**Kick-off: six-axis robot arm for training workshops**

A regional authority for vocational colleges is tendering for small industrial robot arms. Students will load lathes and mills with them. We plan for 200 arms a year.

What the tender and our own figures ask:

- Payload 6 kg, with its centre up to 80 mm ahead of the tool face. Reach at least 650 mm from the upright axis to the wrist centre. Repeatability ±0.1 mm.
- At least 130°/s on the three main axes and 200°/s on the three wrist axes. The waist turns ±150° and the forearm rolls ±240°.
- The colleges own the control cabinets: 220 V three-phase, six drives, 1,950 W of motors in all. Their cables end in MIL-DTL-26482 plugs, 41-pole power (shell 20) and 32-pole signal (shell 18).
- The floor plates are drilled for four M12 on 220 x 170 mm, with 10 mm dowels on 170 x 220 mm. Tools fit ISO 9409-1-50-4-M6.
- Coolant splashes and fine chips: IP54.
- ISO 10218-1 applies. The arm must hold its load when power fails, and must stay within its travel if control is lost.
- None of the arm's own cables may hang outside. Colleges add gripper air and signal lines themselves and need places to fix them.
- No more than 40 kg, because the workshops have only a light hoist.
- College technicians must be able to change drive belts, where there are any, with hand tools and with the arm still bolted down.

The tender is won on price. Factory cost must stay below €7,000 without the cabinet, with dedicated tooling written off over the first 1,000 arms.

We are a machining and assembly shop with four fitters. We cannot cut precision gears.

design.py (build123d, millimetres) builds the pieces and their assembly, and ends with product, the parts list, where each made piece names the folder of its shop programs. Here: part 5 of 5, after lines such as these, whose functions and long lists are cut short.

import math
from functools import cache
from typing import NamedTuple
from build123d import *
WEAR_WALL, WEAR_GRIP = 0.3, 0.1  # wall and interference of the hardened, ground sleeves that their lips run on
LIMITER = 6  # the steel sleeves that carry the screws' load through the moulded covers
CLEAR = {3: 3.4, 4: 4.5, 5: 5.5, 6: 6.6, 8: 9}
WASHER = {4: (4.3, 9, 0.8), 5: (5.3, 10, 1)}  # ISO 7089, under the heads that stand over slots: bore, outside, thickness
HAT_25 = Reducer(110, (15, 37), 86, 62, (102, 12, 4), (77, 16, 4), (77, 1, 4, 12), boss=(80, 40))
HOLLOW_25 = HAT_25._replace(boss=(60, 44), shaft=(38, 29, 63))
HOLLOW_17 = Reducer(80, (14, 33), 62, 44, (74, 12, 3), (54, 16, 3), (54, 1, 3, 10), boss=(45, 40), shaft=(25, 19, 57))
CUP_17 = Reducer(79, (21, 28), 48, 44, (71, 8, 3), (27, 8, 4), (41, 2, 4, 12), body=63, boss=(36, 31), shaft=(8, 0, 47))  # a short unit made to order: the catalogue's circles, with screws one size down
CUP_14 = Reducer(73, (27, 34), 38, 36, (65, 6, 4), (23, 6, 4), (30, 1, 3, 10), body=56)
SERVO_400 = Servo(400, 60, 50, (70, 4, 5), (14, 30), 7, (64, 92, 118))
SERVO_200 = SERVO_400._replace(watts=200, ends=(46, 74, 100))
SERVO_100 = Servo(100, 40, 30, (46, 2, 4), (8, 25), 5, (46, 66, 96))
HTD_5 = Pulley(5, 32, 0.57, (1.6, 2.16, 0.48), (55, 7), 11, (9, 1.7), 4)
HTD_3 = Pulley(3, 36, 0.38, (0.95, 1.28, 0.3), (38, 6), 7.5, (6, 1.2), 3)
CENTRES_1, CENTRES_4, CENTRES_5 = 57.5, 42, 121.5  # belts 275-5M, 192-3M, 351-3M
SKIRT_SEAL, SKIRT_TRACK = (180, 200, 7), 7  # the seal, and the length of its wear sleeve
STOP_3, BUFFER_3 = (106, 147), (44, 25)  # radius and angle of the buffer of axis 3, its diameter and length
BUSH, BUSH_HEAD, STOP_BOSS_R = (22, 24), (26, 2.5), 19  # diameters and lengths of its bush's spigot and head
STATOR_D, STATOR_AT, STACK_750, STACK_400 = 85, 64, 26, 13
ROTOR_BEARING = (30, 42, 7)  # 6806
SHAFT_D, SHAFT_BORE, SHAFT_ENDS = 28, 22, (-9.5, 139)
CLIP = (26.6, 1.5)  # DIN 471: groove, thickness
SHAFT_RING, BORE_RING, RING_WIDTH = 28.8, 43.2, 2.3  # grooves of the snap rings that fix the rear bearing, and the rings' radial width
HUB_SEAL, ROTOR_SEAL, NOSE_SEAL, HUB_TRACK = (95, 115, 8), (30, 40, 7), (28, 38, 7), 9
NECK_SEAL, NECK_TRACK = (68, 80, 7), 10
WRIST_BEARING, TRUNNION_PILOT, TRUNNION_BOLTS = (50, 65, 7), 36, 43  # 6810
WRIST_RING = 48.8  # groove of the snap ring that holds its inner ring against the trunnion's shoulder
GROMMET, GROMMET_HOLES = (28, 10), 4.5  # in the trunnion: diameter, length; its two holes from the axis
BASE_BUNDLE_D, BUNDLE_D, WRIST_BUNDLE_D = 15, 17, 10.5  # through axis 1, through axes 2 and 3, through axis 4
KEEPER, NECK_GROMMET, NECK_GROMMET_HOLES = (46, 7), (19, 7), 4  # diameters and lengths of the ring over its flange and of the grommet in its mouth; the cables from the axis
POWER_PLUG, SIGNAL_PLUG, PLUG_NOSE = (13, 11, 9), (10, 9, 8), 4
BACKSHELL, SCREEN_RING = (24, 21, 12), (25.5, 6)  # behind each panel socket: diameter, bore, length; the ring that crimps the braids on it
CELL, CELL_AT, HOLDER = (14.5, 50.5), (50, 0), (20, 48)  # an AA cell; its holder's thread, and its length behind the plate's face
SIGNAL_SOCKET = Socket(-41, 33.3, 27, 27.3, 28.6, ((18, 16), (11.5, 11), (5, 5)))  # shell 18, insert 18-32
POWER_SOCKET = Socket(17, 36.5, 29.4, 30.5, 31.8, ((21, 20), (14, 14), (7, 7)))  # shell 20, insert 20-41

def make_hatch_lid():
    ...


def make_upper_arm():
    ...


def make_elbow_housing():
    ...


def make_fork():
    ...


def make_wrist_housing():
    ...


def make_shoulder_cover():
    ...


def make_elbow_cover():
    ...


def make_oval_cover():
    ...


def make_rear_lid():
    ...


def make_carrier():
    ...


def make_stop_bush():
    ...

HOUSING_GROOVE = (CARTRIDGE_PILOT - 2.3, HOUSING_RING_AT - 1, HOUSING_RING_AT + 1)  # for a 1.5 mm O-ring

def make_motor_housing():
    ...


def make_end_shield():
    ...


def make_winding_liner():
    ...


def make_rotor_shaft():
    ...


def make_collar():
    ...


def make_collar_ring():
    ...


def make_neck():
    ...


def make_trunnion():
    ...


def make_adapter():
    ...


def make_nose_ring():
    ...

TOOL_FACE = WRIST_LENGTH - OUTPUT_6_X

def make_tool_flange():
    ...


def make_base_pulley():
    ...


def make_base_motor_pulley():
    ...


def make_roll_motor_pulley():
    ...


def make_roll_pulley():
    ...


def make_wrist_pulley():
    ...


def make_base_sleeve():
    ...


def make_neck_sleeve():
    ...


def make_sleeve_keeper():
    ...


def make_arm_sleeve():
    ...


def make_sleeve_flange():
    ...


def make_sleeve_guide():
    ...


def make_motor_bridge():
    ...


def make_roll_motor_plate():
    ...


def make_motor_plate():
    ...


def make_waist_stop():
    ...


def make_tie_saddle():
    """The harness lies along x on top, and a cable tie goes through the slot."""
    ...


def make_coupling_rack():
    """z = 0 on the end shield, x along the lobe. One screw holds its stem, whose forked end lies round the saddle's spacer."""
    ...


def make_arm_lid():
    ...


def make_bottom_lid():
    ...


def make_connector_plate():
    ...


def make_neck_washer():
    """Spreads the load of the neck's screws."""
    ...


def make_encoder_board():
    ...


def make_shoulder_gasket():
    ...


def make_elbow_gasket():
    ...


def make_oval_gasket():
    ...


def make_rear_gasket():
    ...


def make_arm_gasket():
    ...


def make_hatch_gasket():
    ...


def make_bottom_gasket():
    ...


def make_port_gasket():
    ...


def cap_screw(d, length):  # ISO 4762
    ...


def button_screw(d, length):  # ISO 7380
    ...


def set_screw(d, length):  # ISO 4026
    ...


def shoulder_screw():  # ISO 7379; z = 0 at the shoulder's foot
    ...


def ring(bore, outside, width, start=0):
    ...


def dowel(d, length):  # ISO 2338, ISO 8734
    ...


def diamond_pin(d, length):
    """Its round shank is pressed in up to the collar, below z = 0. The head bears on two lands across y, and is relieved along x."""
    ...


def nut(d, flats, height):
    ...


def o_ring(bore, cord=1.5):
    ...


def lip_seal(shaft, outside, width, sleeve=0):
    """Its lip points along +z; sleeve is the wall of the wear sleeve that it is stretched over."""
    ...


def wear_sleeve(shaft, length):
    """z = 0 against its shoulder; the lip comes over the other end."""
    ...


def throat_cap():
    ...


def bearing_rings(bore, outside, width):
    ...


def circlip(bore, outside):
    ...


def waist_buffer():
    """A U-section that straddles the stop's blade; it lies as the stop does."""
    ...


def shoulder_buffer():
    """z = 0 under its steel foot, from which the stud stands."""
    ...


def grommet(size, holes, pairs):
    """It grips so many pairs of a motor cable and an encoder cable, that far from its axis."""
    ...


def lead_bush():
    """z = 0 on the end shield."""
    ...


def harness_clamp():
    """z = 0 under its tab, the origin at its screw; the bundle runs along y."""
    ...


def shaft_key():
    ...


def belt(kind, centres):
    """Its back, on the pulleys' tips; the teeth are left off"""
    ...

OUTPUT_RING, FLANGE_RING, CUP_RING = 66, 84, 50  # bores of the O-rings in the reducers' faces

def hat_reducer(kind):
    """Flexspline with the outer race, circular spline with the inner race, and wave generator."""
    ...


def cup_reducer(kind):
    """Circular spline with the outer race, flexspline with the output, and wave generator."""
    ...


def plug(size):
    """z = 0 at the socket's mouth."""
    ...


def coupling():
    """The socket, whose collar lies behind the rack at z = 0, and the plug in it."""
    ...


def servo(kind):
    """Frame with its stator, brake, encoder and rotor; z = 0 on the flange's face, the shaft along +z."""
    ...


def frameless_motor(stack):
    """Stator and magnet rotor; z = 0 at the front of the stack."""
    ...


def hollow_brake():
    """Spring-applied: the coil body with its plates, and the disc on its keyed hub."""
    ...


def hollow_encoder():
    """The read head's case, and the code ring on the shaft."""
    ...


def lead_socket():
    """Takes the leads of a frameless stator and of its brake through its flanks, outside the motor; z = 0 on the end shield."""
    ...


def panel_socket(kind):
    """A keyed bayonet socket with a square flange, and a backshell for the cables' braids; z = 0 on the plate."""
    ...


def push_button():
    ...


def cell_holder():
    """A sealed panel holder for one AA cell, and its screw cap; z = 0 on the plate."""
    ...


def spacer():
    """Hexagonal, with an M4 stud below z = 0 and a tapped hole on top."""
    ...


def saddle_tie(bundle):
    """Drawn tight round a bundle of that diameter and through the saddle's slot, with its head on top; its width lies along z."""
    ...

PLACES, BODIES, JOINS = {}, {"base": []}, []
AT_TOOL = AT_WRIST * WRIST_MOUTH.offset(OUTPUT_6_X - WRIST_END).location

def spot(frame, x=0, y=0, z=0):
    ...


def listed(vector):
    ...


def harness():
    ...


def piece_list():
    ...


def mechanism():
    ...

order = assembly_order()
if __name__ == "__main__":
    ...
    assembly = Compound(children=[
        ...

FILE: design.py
        *[at * make_upper_arm() for at in PLACES["Upper arm"]],  # Upper arm
        *[at * make_elbow_housing() for at in PLACES["Elbow housing"]],  # Elbow housing
        *[at * make_fork() for at in PLACES["Fork"]],  # Fork
        *[at * make_wrist_housing() for at in PLACES["Wrist housing"]],  # Wrist housing
        *[at * make_shoulder_cover() for at in PLACES["Shoulder cover"]],  # Shoulder cover
        *[at * make_elbow_cover() for at in PLACES["Elbow cover"]],  # Elbow cover
        *[at * make_oval_cover() for at in PLACES["Oval cover"]],  # Oval cover
        *[at * make_rear_lid() for at in PLACES["Rear lid"]],  # Rear lid
        *[at * make_arm_lid() for at in PLACES["Arm lid"]],  # Arm lid
        *[at * make_hatch_lid() for at in PLACES["Hatch lid"]],  # Hatch lid
        *[at * make_bottom_lid() for at in PLACES["Bottom lid"]],  # Bottom lid
        *[at * make_connector_plate() for at in PLACES["Connector plate"]],  # Connector plate
        *[at * make_collar() for at in PLACES["Collar"]],  # Collar

        *[at * make_collar_ring() for at in PLACES["Collar ring"]],  # Collar ring
        *[at * make_neck() for at in PLACES["Neck"]],  # Neck
        *[at * make_neck_washer() for at in PLACES["Neck washer"]],  # Neck washer
        *[at * make_nose_ring() for at in PLACES["Nose ring"]],  # Nose ring
        *[at * make_tool_flange() for at in PLACES["Tool flange"]],  # Tool flange
        *[at * make_carrier() for at in PLACES["Carrier"]],  # Carrier
        *[at * make_motor_bridge() for at in PLACES["Motor bridge"]],  # Motor bridge
        *[at * make_roll_motor_plate() for at in PLACES["Roll motor plate"]],  # Roll motor plate
        *[at * make_motor_plate() for at in PLACES["Motor plate"]],  # Motor plate
        *[at * make_motor_housing() for at in PLACES["Motor housing"]],  # Motor housing
        *[at * make_end_shield() for at in PLACES["End shield"]],  # End shield
        *[at * make_winding_liner() for at in PLACES["Winding liner"]],  # Winding liner
        *[at * make_rotor_shaft() for at in PLACES["Rotor shaft"]],  # Rotor shaft
        *[at * make_trunnion() for at in PLACES["Trunnion"]],  # Trunnion
        *[at * make_adapter() for at in PLACES["Adapter"]],  # Adapter
        *[at * make_base_pulley() for at in PLACES["Base pulley"]],  # Base pulley
        *[at * make_base_motor_pulley() for at in PLACES["Base motor pulley"]],  # Base motor pulley
        *[at * make_roll_pulley() for at in PLACES["Roll pulley"]],  # Roll pulley
        *[at * make_roll_motor_pulley() for at in PLACES["Roll motor pulley"]],  # Roll motor pulley
        *[at * make_wrist_pulley() for at in PLACES["Wrist pulley"]],  # Wrist pulley
        *[at * make_base_sleeve() for at in PLACES["Base sleeve"]],  # Base sleeve
        *[at * make_arm_sleeve() for at in PLACES["Arm sleeve"]],  # Arm sleeve
        *[at * make_sleeve_flange() for at in PLACES["Sleeve flange"]],  # Sleeve flange
        *[at * make_sleeve_guide() for at in PLACES["Sleeve guide"]],  # Sleeve guide
        *[at * make_neck_sleeve() for at in PLACES["Neck sleeve"]],  # Neck sleeve
        *[at * make_sleeve_keeper() for at in PLACES["Sleeve keeper"]],  # Sleeve keeper
        *[at * make_stop_bush() for at in PLACES["Stop bush"]],  # Stop bush
        *[at * make_waist_stop() for at in PLACES["Waist stop"]],  # Waist stop
        *[at * make_tie_saddle() for at in PLACES["Tie saddle"]],  # Tie saddle
        *[at * make_coupling_rack() for at in PLACES["Coupling rack"]],  # Coupling rack
        *[at * make_encoder_board() for at in PLACES["Encoder board"]],  # Encoder board
        *[at * make_shoulder_gasket() for at in PLACES["Shoulder gasket"]],  # Shoulder gasket
        *[at * make_elbow_gasket() for at in PLACES["Elbow gasket"]],  # Elbow gasket
        *[at * make_oval_gasket() for at in PLACES["Oval gasket"]],  # Oval gasket
        *[at * make_rear_gasket() for at in PLACES["Rear gasket"]],  # Rear gasket
        *[at * make_arm_gasket() for at in PLACES["Arm gasket"]],  # Arm gasket
        *[at * make_hatch_gasket() for at in PLACES["Hatch gasket"]],  # Hatch gasket
        *[at * make_bottom_gasket() for at in PLACES["Bottom gasket"]],  # Bottom gasket
        *[at * make_port_gasket() for at in PLACES["Port gasket"]],  # Port gasket
        *[at * hat_reducer(HOLLOW_25)[0] for at in PLACES["Reducer 1 flexspline"]],  # Reducer 1 flexspline
        *[at * hat_reducer(HOLLOW_25)[1] for at in PLACES["Reducer 1 circular spline"]],  # Reducer 1 circular spline
        *[at * hat_reducer(HOLLOW_25)[2] for at in PLACES["Reducer 1 wave generator"]],  # Reducer 1 wave generator
        *[at * hat_reducer(HAT_25)[0] for at in PLACES["Reducer 2 flexspline"]],  # Reducer 2 flexspline
        *[at * hat_reducer(HAT_25)[1] for at in PLACES["Reducer 2 circular spline"]],  # Reducer 2 circular spline
        *[at * hat_reducer(HAT_25)[2] for at in PLACES["Reducer 2 wave generator"]],  # Reducer 2 wave generator
        *[at * hat_reducer(HAT_25)[0] for at in PLACES["Reducer 3 flexspline"]],  # Reducer 3 flexspline
        *[at * hat_reducer(HAT_25)[1] for at in PLACES["Reducer 3 circular spline"]],  # Reducer 3 circular spline
        *[at * hat_reducer(HAT_25)[2] for at in PLACES["Reducer 3 wave generator"]],  # Reducer 3 wave generator
        *[at * hat_reducer(HOLLOW_17)[0] for at in PLACES["Reducer 4 flexspline"]],  # Reducer 4 flexspline
        *[at * hat_reducer(HOLLOW_17)[1] for at in PLACES["Reducer 4 circular spline"]],  # Reducer 4 circular spline
        *[at * hat_reducer(HOLLOW_17)[2] for at in PLACES["Reducer 4 wave generator"]],  # Reducer 4 wave generator
        *[at * cup_reducer(CUP_17)[0] for at in PLACES["Reducer 5 circular spline"]],  # Reducer 5 circular spline
        *[at * cup_reducer(CUP_17)[1] for at in PLACES["Reducer 5 flexspline"]],  # Reducer 5 flexspline
        *[at * cup_reducer(CUP_17)[2] for at in PLACES["Reducer 5 wave generator"]],  # Reducer 5 wave generator
        *[at * cup_reducer(CUP_14)[0] for at in PLACES["Reducer 6 circular spline"]],  # Reducer 6 circular spline
        *[at * cup_reducer(CUP_14)[1] for at in PLACES["Reducer 6 flexspline"]],  # Reducer 6 flexspline
        *[at * cup_reducer(CUP_14)[2] for at in PLACES["Reducer 6 wave generator"]],  # Reducer 6 wave generator
        *[at * servo(SERVO_400)[0] for at in PLACES["Servo 400 W frame"]],  # Servo 400 W frame
        *[at * servo(SERVO_400)[1] for at in PLACES["Servo 400 W brake"]],  # Servo 400 W brake
        *[at * servo(SERVO_400)[2] for at in PLACES["Servo 400 W encoder"]],  # Servo 400 W encoder
        *[at * servo(SERVO_400)[3] for at in PLACES["Servo 400 W rotor"]],  # Servo 400 W rotor
        *[at * servo(SERVO_200)[0] for at in PLACES["Servo 200 W frame"]],  # Servo 200 W frame
        *[at * servo(SERVO_200)[1] for at in PLACES["Servo 200 W brake"]],  # Servo 200 W brake
        *[at * servo(SERVO_200)[2] for at in PLACES["Servo 200 W encoder"]],  # Servo 200 W encoder
        *[at * servo(SERVO_200)[3] for at in PLACES["Servo 200 W rotor"]],  # Servo 200 W rotor
        *[at * servo(SERVO_100)[0] for at in PLACES["Servo 100 W frame"]],  # Servo 100 W frame
        *[at * servo(SERVO_100)[1] for at in PLACES["Servo 100 W brake"]],  # Servo 100 W brake
        *[at * servo(SERVO_100)[2] for at in PLACES["Servo 100 W encoder"]],  # Servo 100 W encoder
        *[at * servo(SERVO_100)[3] for at in PLACES["Servo 100 W rotor"]],  # Servo 100 W rotor
        *[at * frameless_motor(STACK_750)[0] for at in PLACES["Stator 750 W"]],  # Stator 750 W
        *[at * frameless_motor(STACK_750)[1] for at in PLACES["Rotor 750 W"]],  # Rotor 750 W
        *[at * frameless_motor(STACK_400)[0] for at in PLACES["Stator 400 W"]],  # Stator 400 W
        *[at * frameless_motor(STACK_400)[1] for at in PLACES["Rotor 400 W"]],  # Rotor 400 W
        *[at * hollow_brake()[0] for at in PLACES["Hollow brake coil"]],  # Hollow brake coil
        *[at * hollow_brake()[1] for at in PLACES["Hollow brake disc"]],  # Hollow brake disc
        *[at * hollow_encoder()[0] for at in PLACES["Hollow encoder head"]],  # Hollow encoder head
        *[at * hollow_encoder()[1] for at in PLACES["Hollow encoder ring"]],  # Hollow encoder ring
        *[at * bearing_rings(*ROTOR_BEARING)[0] for at in PLACES["Rotor bearing inner ring"]],  # Rotor bearing inner ring
        *[at * bearing_rings(*ROTOR_BEARING)[1] for at in PLACES["Rotor bearing outer ring"]],  # Rotor bearing outer ring
        *[at * bearing_rings(*WRIST_BEARING)[0] for at in PLACES["Wrist bearing inner ring"]],  # Wrist bearing inner ring
        *[at * bearing_rings(*WRIST_BEARING)[1] for at in PLACES["Wrist bearing outer ring"]],  # Wrist bearing outer ring
        *[at * belt(HTD_5, CENTRES_1) for at in PLACES["Belt 1"]],  # Belt 1
        *[at * belt(HTD_3, CENTRES_4) for at in PLACES["Belt 4"]],  # Belt 4
        *[at * belt(HTD_3, CENTRES_5) for at in PLACES["Belt 5"]],  # Belt 5
        *[at * lip_seal(*SKIRT_SEAL, WEAR_WALL) for at in PLACES["Skirt seal"]],  # Skirt seal
        *[at * lip_seal(*HUB_SEAL, WEAR_WALL) for at in PLACES["Hub seal"]],  # Hub seal
        *[at * lip_seal(*ROTOR_SEAL) for at in PLACES["Rotor seal"]],  # Rotor seal
        *[at * lip_seal(*NOSE_SEAL) for at in PLACES["Nose seal"]],  # Nose seal
        *[at * lip_seal(*NECK_SEAL, WEAR_WALL) for at in PLACES["Neck seal"]],  # Neck seal
        *[at * wear_sleeve(SKIRT_SEAL[0], SKIRT_TRACK) for at in PLACES["Skirt wear sleeve"]],  # Skirt wear sleeve
        *[at * wear_sleeve(HUB_SEAL[0], HUB_TRACK) for at in PLACES["Hub wear sleeve"]],  # Hub wear sleeve
        *[at * wear_sleeve(NECK_SEAL[0], NECK_TRACK) for at in PLACES["Neck wear sleeve"]],  # Neck wear sleeve
        *[at * throat_cap() for at in PLACES["Throat cap"]],  # Throat cap
        *[at * o_ring(FLANGE_RING) for at in PLACES["Flange O-ring"]],  # Flange O-ring
        *[at * o_ring(OUTPUT_RING) for at in PLACES["Output O-ring"]],  # Output O-ring
        *[at * o_ring(CUP_RING) for at in PLACES["Wrist O-ring"]],  # Wrist O-ring
        *[at * o_ring(HOUSING_GROOVE[0] - 0.2) for at in PLACES["Housing O-ring"]],  # Housing O-ring
        *[at * waist_buffer() for at in PLACES["Base buffer"]],  # Base buffer
        *[at * shoulder_buffer() for at in PLACES["Shoulder buffer"]],  # Shoulder buffer
        *[at * ring(BUSH[0] - 0.5, *BUFFER_3) for at in PLACES["Arm buffer"]],  # Arm buffer
        *[at * grommet(GROMMET, GROMMET_HOLES, 1) for at in PLACES["Wrist grommet"]],  # Wrist grommet
        *[at * grommet(NECK_GROMMET, NECK_GROMMET_HOLES, 2) for at in PLACES["Neck grommet"]],  # Neck grommet
        *[at * lead_bush() for at in PLACES["Lead bush"]],  # Lead bush
        *[at * ring(CLEAR[4], LIMITER, 4) for at in PLACES["Limiter 6x4"]],  # Limiter 6x4
        *[at * ring(CLEAR[4], LIMITER, 5) for at in PLACES["Limiter 6x5"]],  # Limiter 6x5
        *[at * spacer() for at in PLACES["Spacer"]],  # Spacer
        *[at * saddle_tie(BUNDLE_D) for at in PLACES["Saddle tie"]],  # Saddle tie
        *[at * harness_clamp() for at in PLACES["Harness clamp"]],  # Harness clamp
        *[at * saddle_tie(WRIST_BUNDLE_D) for at in PLACES["Motor tie"]],  # Motor tie
        *[at * set_screw(5, 6) for at in PLACES["Grease plug"]],  # Grease plug
        *[at * dowel(4, 12) for at in PLACES["Dowel 4x12"]],  # Dowel 4x12
        *[at * dowel(3, 10) for at in PLACES["Dowel 3x10"]],  # Dowel 3x10
        *[at * diamond_pin(4, 12) for at in PLACES["Diamond pin 4x12"]],  # Diamond pin 4x12
        *[at * diamond_pin(3, 10) for at in PLACES["Diamond pin 3x10"]],  # Diamond pin 3x10
        *[at * shaft_key() for at in PLACES["Shaft key"]],  # Shaft key
        *[at * circlip(CLIP[0], SHAFT_D + 5) for at in PLACES["Circlip"]],  # Circlip
        *[at * circlip(SHAFT_RING, SHAFT_RING + 2 * RING_WIDTH) for at in PLACES["Shaft snap ring"]],  # Shaft snap ring
        *[at * circlip(BORE_RING - 2 * RING_WIDTH, BORE_RING) for at in PLACES["Bore snap ring"]],  # Bore snap ring
        *[at * circlip(WRIST_RING, WRIST_RING + 2 * RING_WIDTH) for at in PLACES["Wrist snap ring"]],  # Wrist snap ring
        *[at * ring(36, ROTOR_BEARING[1] - 0.5, 1.1) for at in PLACES["Wave washer"]],  # Wave washer
        *[at * plug(POWER_PLUG) for at in PLACES["Power plug"]],  # Power plug
        *[at * plug(SIGNAL_PLUG) for at in PLACES["Encoder plug"]],  # Encoder plug
        *[at * lead_socket() for at in PLACES["Lead socket"]],  # Lead socket
        *[at * coupling()[0] for at in PLACES["Power coupling socket"]],  # Power coupling socket
        *[at * coupling()[1] for at in PLACES["Power coupling plug"]],  # Power coupling plug
        *[at * coupling()[0] for at in PLACES["Encoder coupling socket"]],  # Encoder coupling socket
        *[at * coupling()[1] for at in PLACES["Encoder coupling plug"]],  # Encoder coupling plug
        *[at * panel_socket(POWER_SOCKET) for at in PLACES["Power socket"]],  # Power socket
        *[at * panel_socket(SIGNAL_SOCKET) for at in PLACES["Signal socket"]],  # Signal socket
        *[at * push_button() for at in PLACES["Brake release button"]],  # Brake release button
        *[at * dowel(*CELL) for at in PLACES["Backup battery"]],  # Backup battery
        *[at * cell_holder()[0] for at in PLACES["Cell holder"]],  # Cell holder
        *[at * cell_holder()[1] for at in PLACES["Holder cap"]],  # Holder cap
        *[at * nut(HOLDER[0], 24, 3) for at in PLACES["Holder nut"]],  # Holder nut
        *[at * ring(BACKSHELL[0], *SCREEN_RING) for at in PLACES["Screen ring"]],  # Screen ring
        *[at * ring(4.3, 8, 0.8) for at in PLACES["Earth washer"]],  # Earth washer
        *[at * ring(*WASHER[4]) for at in PLACES["Washer M4"]],  # Washer M4
        *[at * ring(*WASHER[5]) for at in PLACES["Washer M5"]],  # Washer M5
        *[at * nut(4, 7, 3.2) for at in PLACES["Earth nut"]],  # Earth nut
        *[at * nut(8, 13, 4) for at in PLACES["Button nut"]],  # Button nut
        *[at * cap_screw(3, 6) for at in PLACES["Screw M3x6"]],  # Screw M3x6
        *[at * cap_screw(3, 8) for at in PLACES["Screw M3x8"]],  # Screw M3x8
        *[at * cap_screw(3, 12) for at in PLACES["Screw M3x12"]],  # Screw M3x12
        *[at * cap_screw(3, 20) for at in PLACES["Screw M3x20"]],  # Screw M3x20
        *[at * cap_screw(3, 25) for at in PLACES["Screw M3x25"]],  # Screw M3x25
        *[at * cap_screw(3, 40) for at in PLACES["Screw M3x40"]],  # Screw M3x40
        *[at * cap_screw(4, 10) for at in PLACES["Screw M4x10"]],  # Screw M4x10
        *[at * cap_screw(4, 12) for at in PLACES["Screw M4x12"]],  # Screw M4x12
        *[at * cap_screw(4, 16) for at in PLACES["Screw M4x16"]],  # Screw M4x16
        *[at * cap_screw(4, 20) for at in PLACES["Screw M4x20"]],  # Screw M4x20
        *[at * cap_screw(4, 30) for at in PLACES["Screw M4x30"]],  # Screw M4x30
        *[at * cap_screw(4, 50) for at in PLACES["Screw M4x50"]],  # Screw M4x50
        *[at * cap_screw(4, 70) for at in PLACES["Screw M4x70"]],  # Screw M4x70
        *[at * cap_screw(5, 12) for at in PLACES["Screw M5x12"]],  # Screw M5x12
        *[at * cap_screw(5, 16) for at in PLACES["Screw M5x16"]],  # Screw M5x16
        *[at * cap_screw(5, 20) for at in PLACES["Screw M5x20"]],  # Screw M5x20
        *[at * cap_screw(6, 20) for at in PLACES["Screw M6x20"]],  # Screw M6x20
        *[at * cap_screw(8, 65) for at in PLACES["Screw M8x65"]],  # Screw M8x65
        *[at * shoulder_screw() for at in PLACES["Shoulder screw"]],  # Shoulder screw
        *[at * cap_screw(4, 8) for at in PLACES["Bright screw M4x8"]],  # Bright screw M4x8
        *[at * cap_screw(4, 12) for at in PLACES["Bright screw M4x12"]],  # Bright screw M4x12
        *[at * button_screw(4, 10) for at in PLACES["Button screw M4x10"]],  # Button screw M4x10
        *[at * button_screw(5, 8) for at in PLACES["Button screw M5x8"]],  # Button screw M5x8
        *[at * set_screw(3, 4) for at in PLACES["Set screw M3x4"]],  # Set screw M3x4
        *[at * set_screw(3, 6) for at in PLACES["Set screw M3x6"]],  # Set screw M3x6
        *[at * set_screw(4, 8) for at in PLACES["Set screw M4x8"]],  # Set screw M4x8
        *[at * set_screw(8, 8) for at in PLACES["Set screw M8x8"]],  # Set screw M8x8
    ])

    product = {
        "name": "Six-axis industrial robot arm",
        "yearly": 200,
        "pieces": piece_list(),
        "bodies": BODIES,
        # Screws are set with medium thread locker, which also seals the tapped through holes; it is not listed as a join
        # The earth screws have serrated washers instead, and those of the ABS covers a dry nylon patch, since liquid locker crazes ABS
        # The motors' pilots and the faces of the nose ring and the neck take liquid gasket, which is not drawn
        "joins": JOINS,
        **mechanism(),
        "tools": [{"on": "Tool flange-1", "at": listed(spot(AT_TOOL, z=TOOL_FACE)), "payload_kg": 6}],
        # The cabinet, which is left out, holds the six drives, the 24 V and 5 V supplies and the two-channel stop relay; a stop cuts the drives and the brakes close.
        # Rails, through the power socket (7.5 A a pin): 220 V three-phase from drives 1 to 6, rated / limit 2.8 / 6.4, 4.8 / 5.1, 2.8 / 6.4, 1.5 / 2.9, 1.1 / 3.4 and 1.1 / 2.3 A;
        #   24 V, 0.4 A to each brake from its drive's brake output; earth to every motor, and through it to its link, and to the earth screws of connector plate,
        #   base, turret and upper arm; the release button's pair to the cabinet's input, which lifts the brake of the axis chosen there. The cabinet fuses each rail.
        #   Of its 41 pins, 18 take the phases, 12 the brakes, 7 the earths and 2 the button. A second earth lead stays on the plate's stud while the plugs are off.
        # Rails, through the signal socket and the encoder board: 5 V, 0.9 A from the cabinet's one encoder supply, 0.15 A to each encoder through a fuse of its own; one RS-485
        #   pair from each drive to its encoder; 3.6 V, 0.1 mA from the backup battery, which a 0.1 F capacitor bridges for nine minutes while it is changed.
        # Screens: the motor cables' braids are crimped on the power socket's backshell, and the trunk's on the signal socket's; both shells are screwed to the earthed plate.
        #   The encoder cables' braids reach the trunk's by the board's screen net, which its four screws earth to the turret.
        # Cables, in order: for each of axes 1 to 6 the lengths of an orange one to motor and brake and of a green one from the board to the encoder; the stator and brake leads
        #   of axes 2 and 3; signal socket to board; the battery's two wires; the button's two wires; four earth wires.
        "cables": harness(),
        "order": order,
        "show": [
            {"move": {"waist": -35, "shoulder": 75, "elbow": -45, "pitch": 12}, "seconds": 1.2},
            {"move": {"shoulder": 35, "elbow": -45, "pitch": 52, "spin": 90}, "seconds": 0.7},
            {"move": {"waist": 135, "roll": 180, "pitch": -90, "spin": -90}, "seconds": 1.6},
            {"move": {"shoulder": 80, "elbow": -55, "pitch": -113, "spin": 180}, "seconds": 1},
            {"move": {"waist": 0, "shoulder": 0, "elbow": 0, "roll": 0, "pitch": 0, "spin": 0}, "seconds": 1.6},
        ],
        "carries": [{"on": ["Tool flange-1"], "newtons": 60}],
        "stands": False,
        "mounted": ["Base-1"],
        "spec": {"grams": 32000, "volts": 220, "watts": 1950, "mates": [["Tool flange-1", "PCD 50"]]},
    }
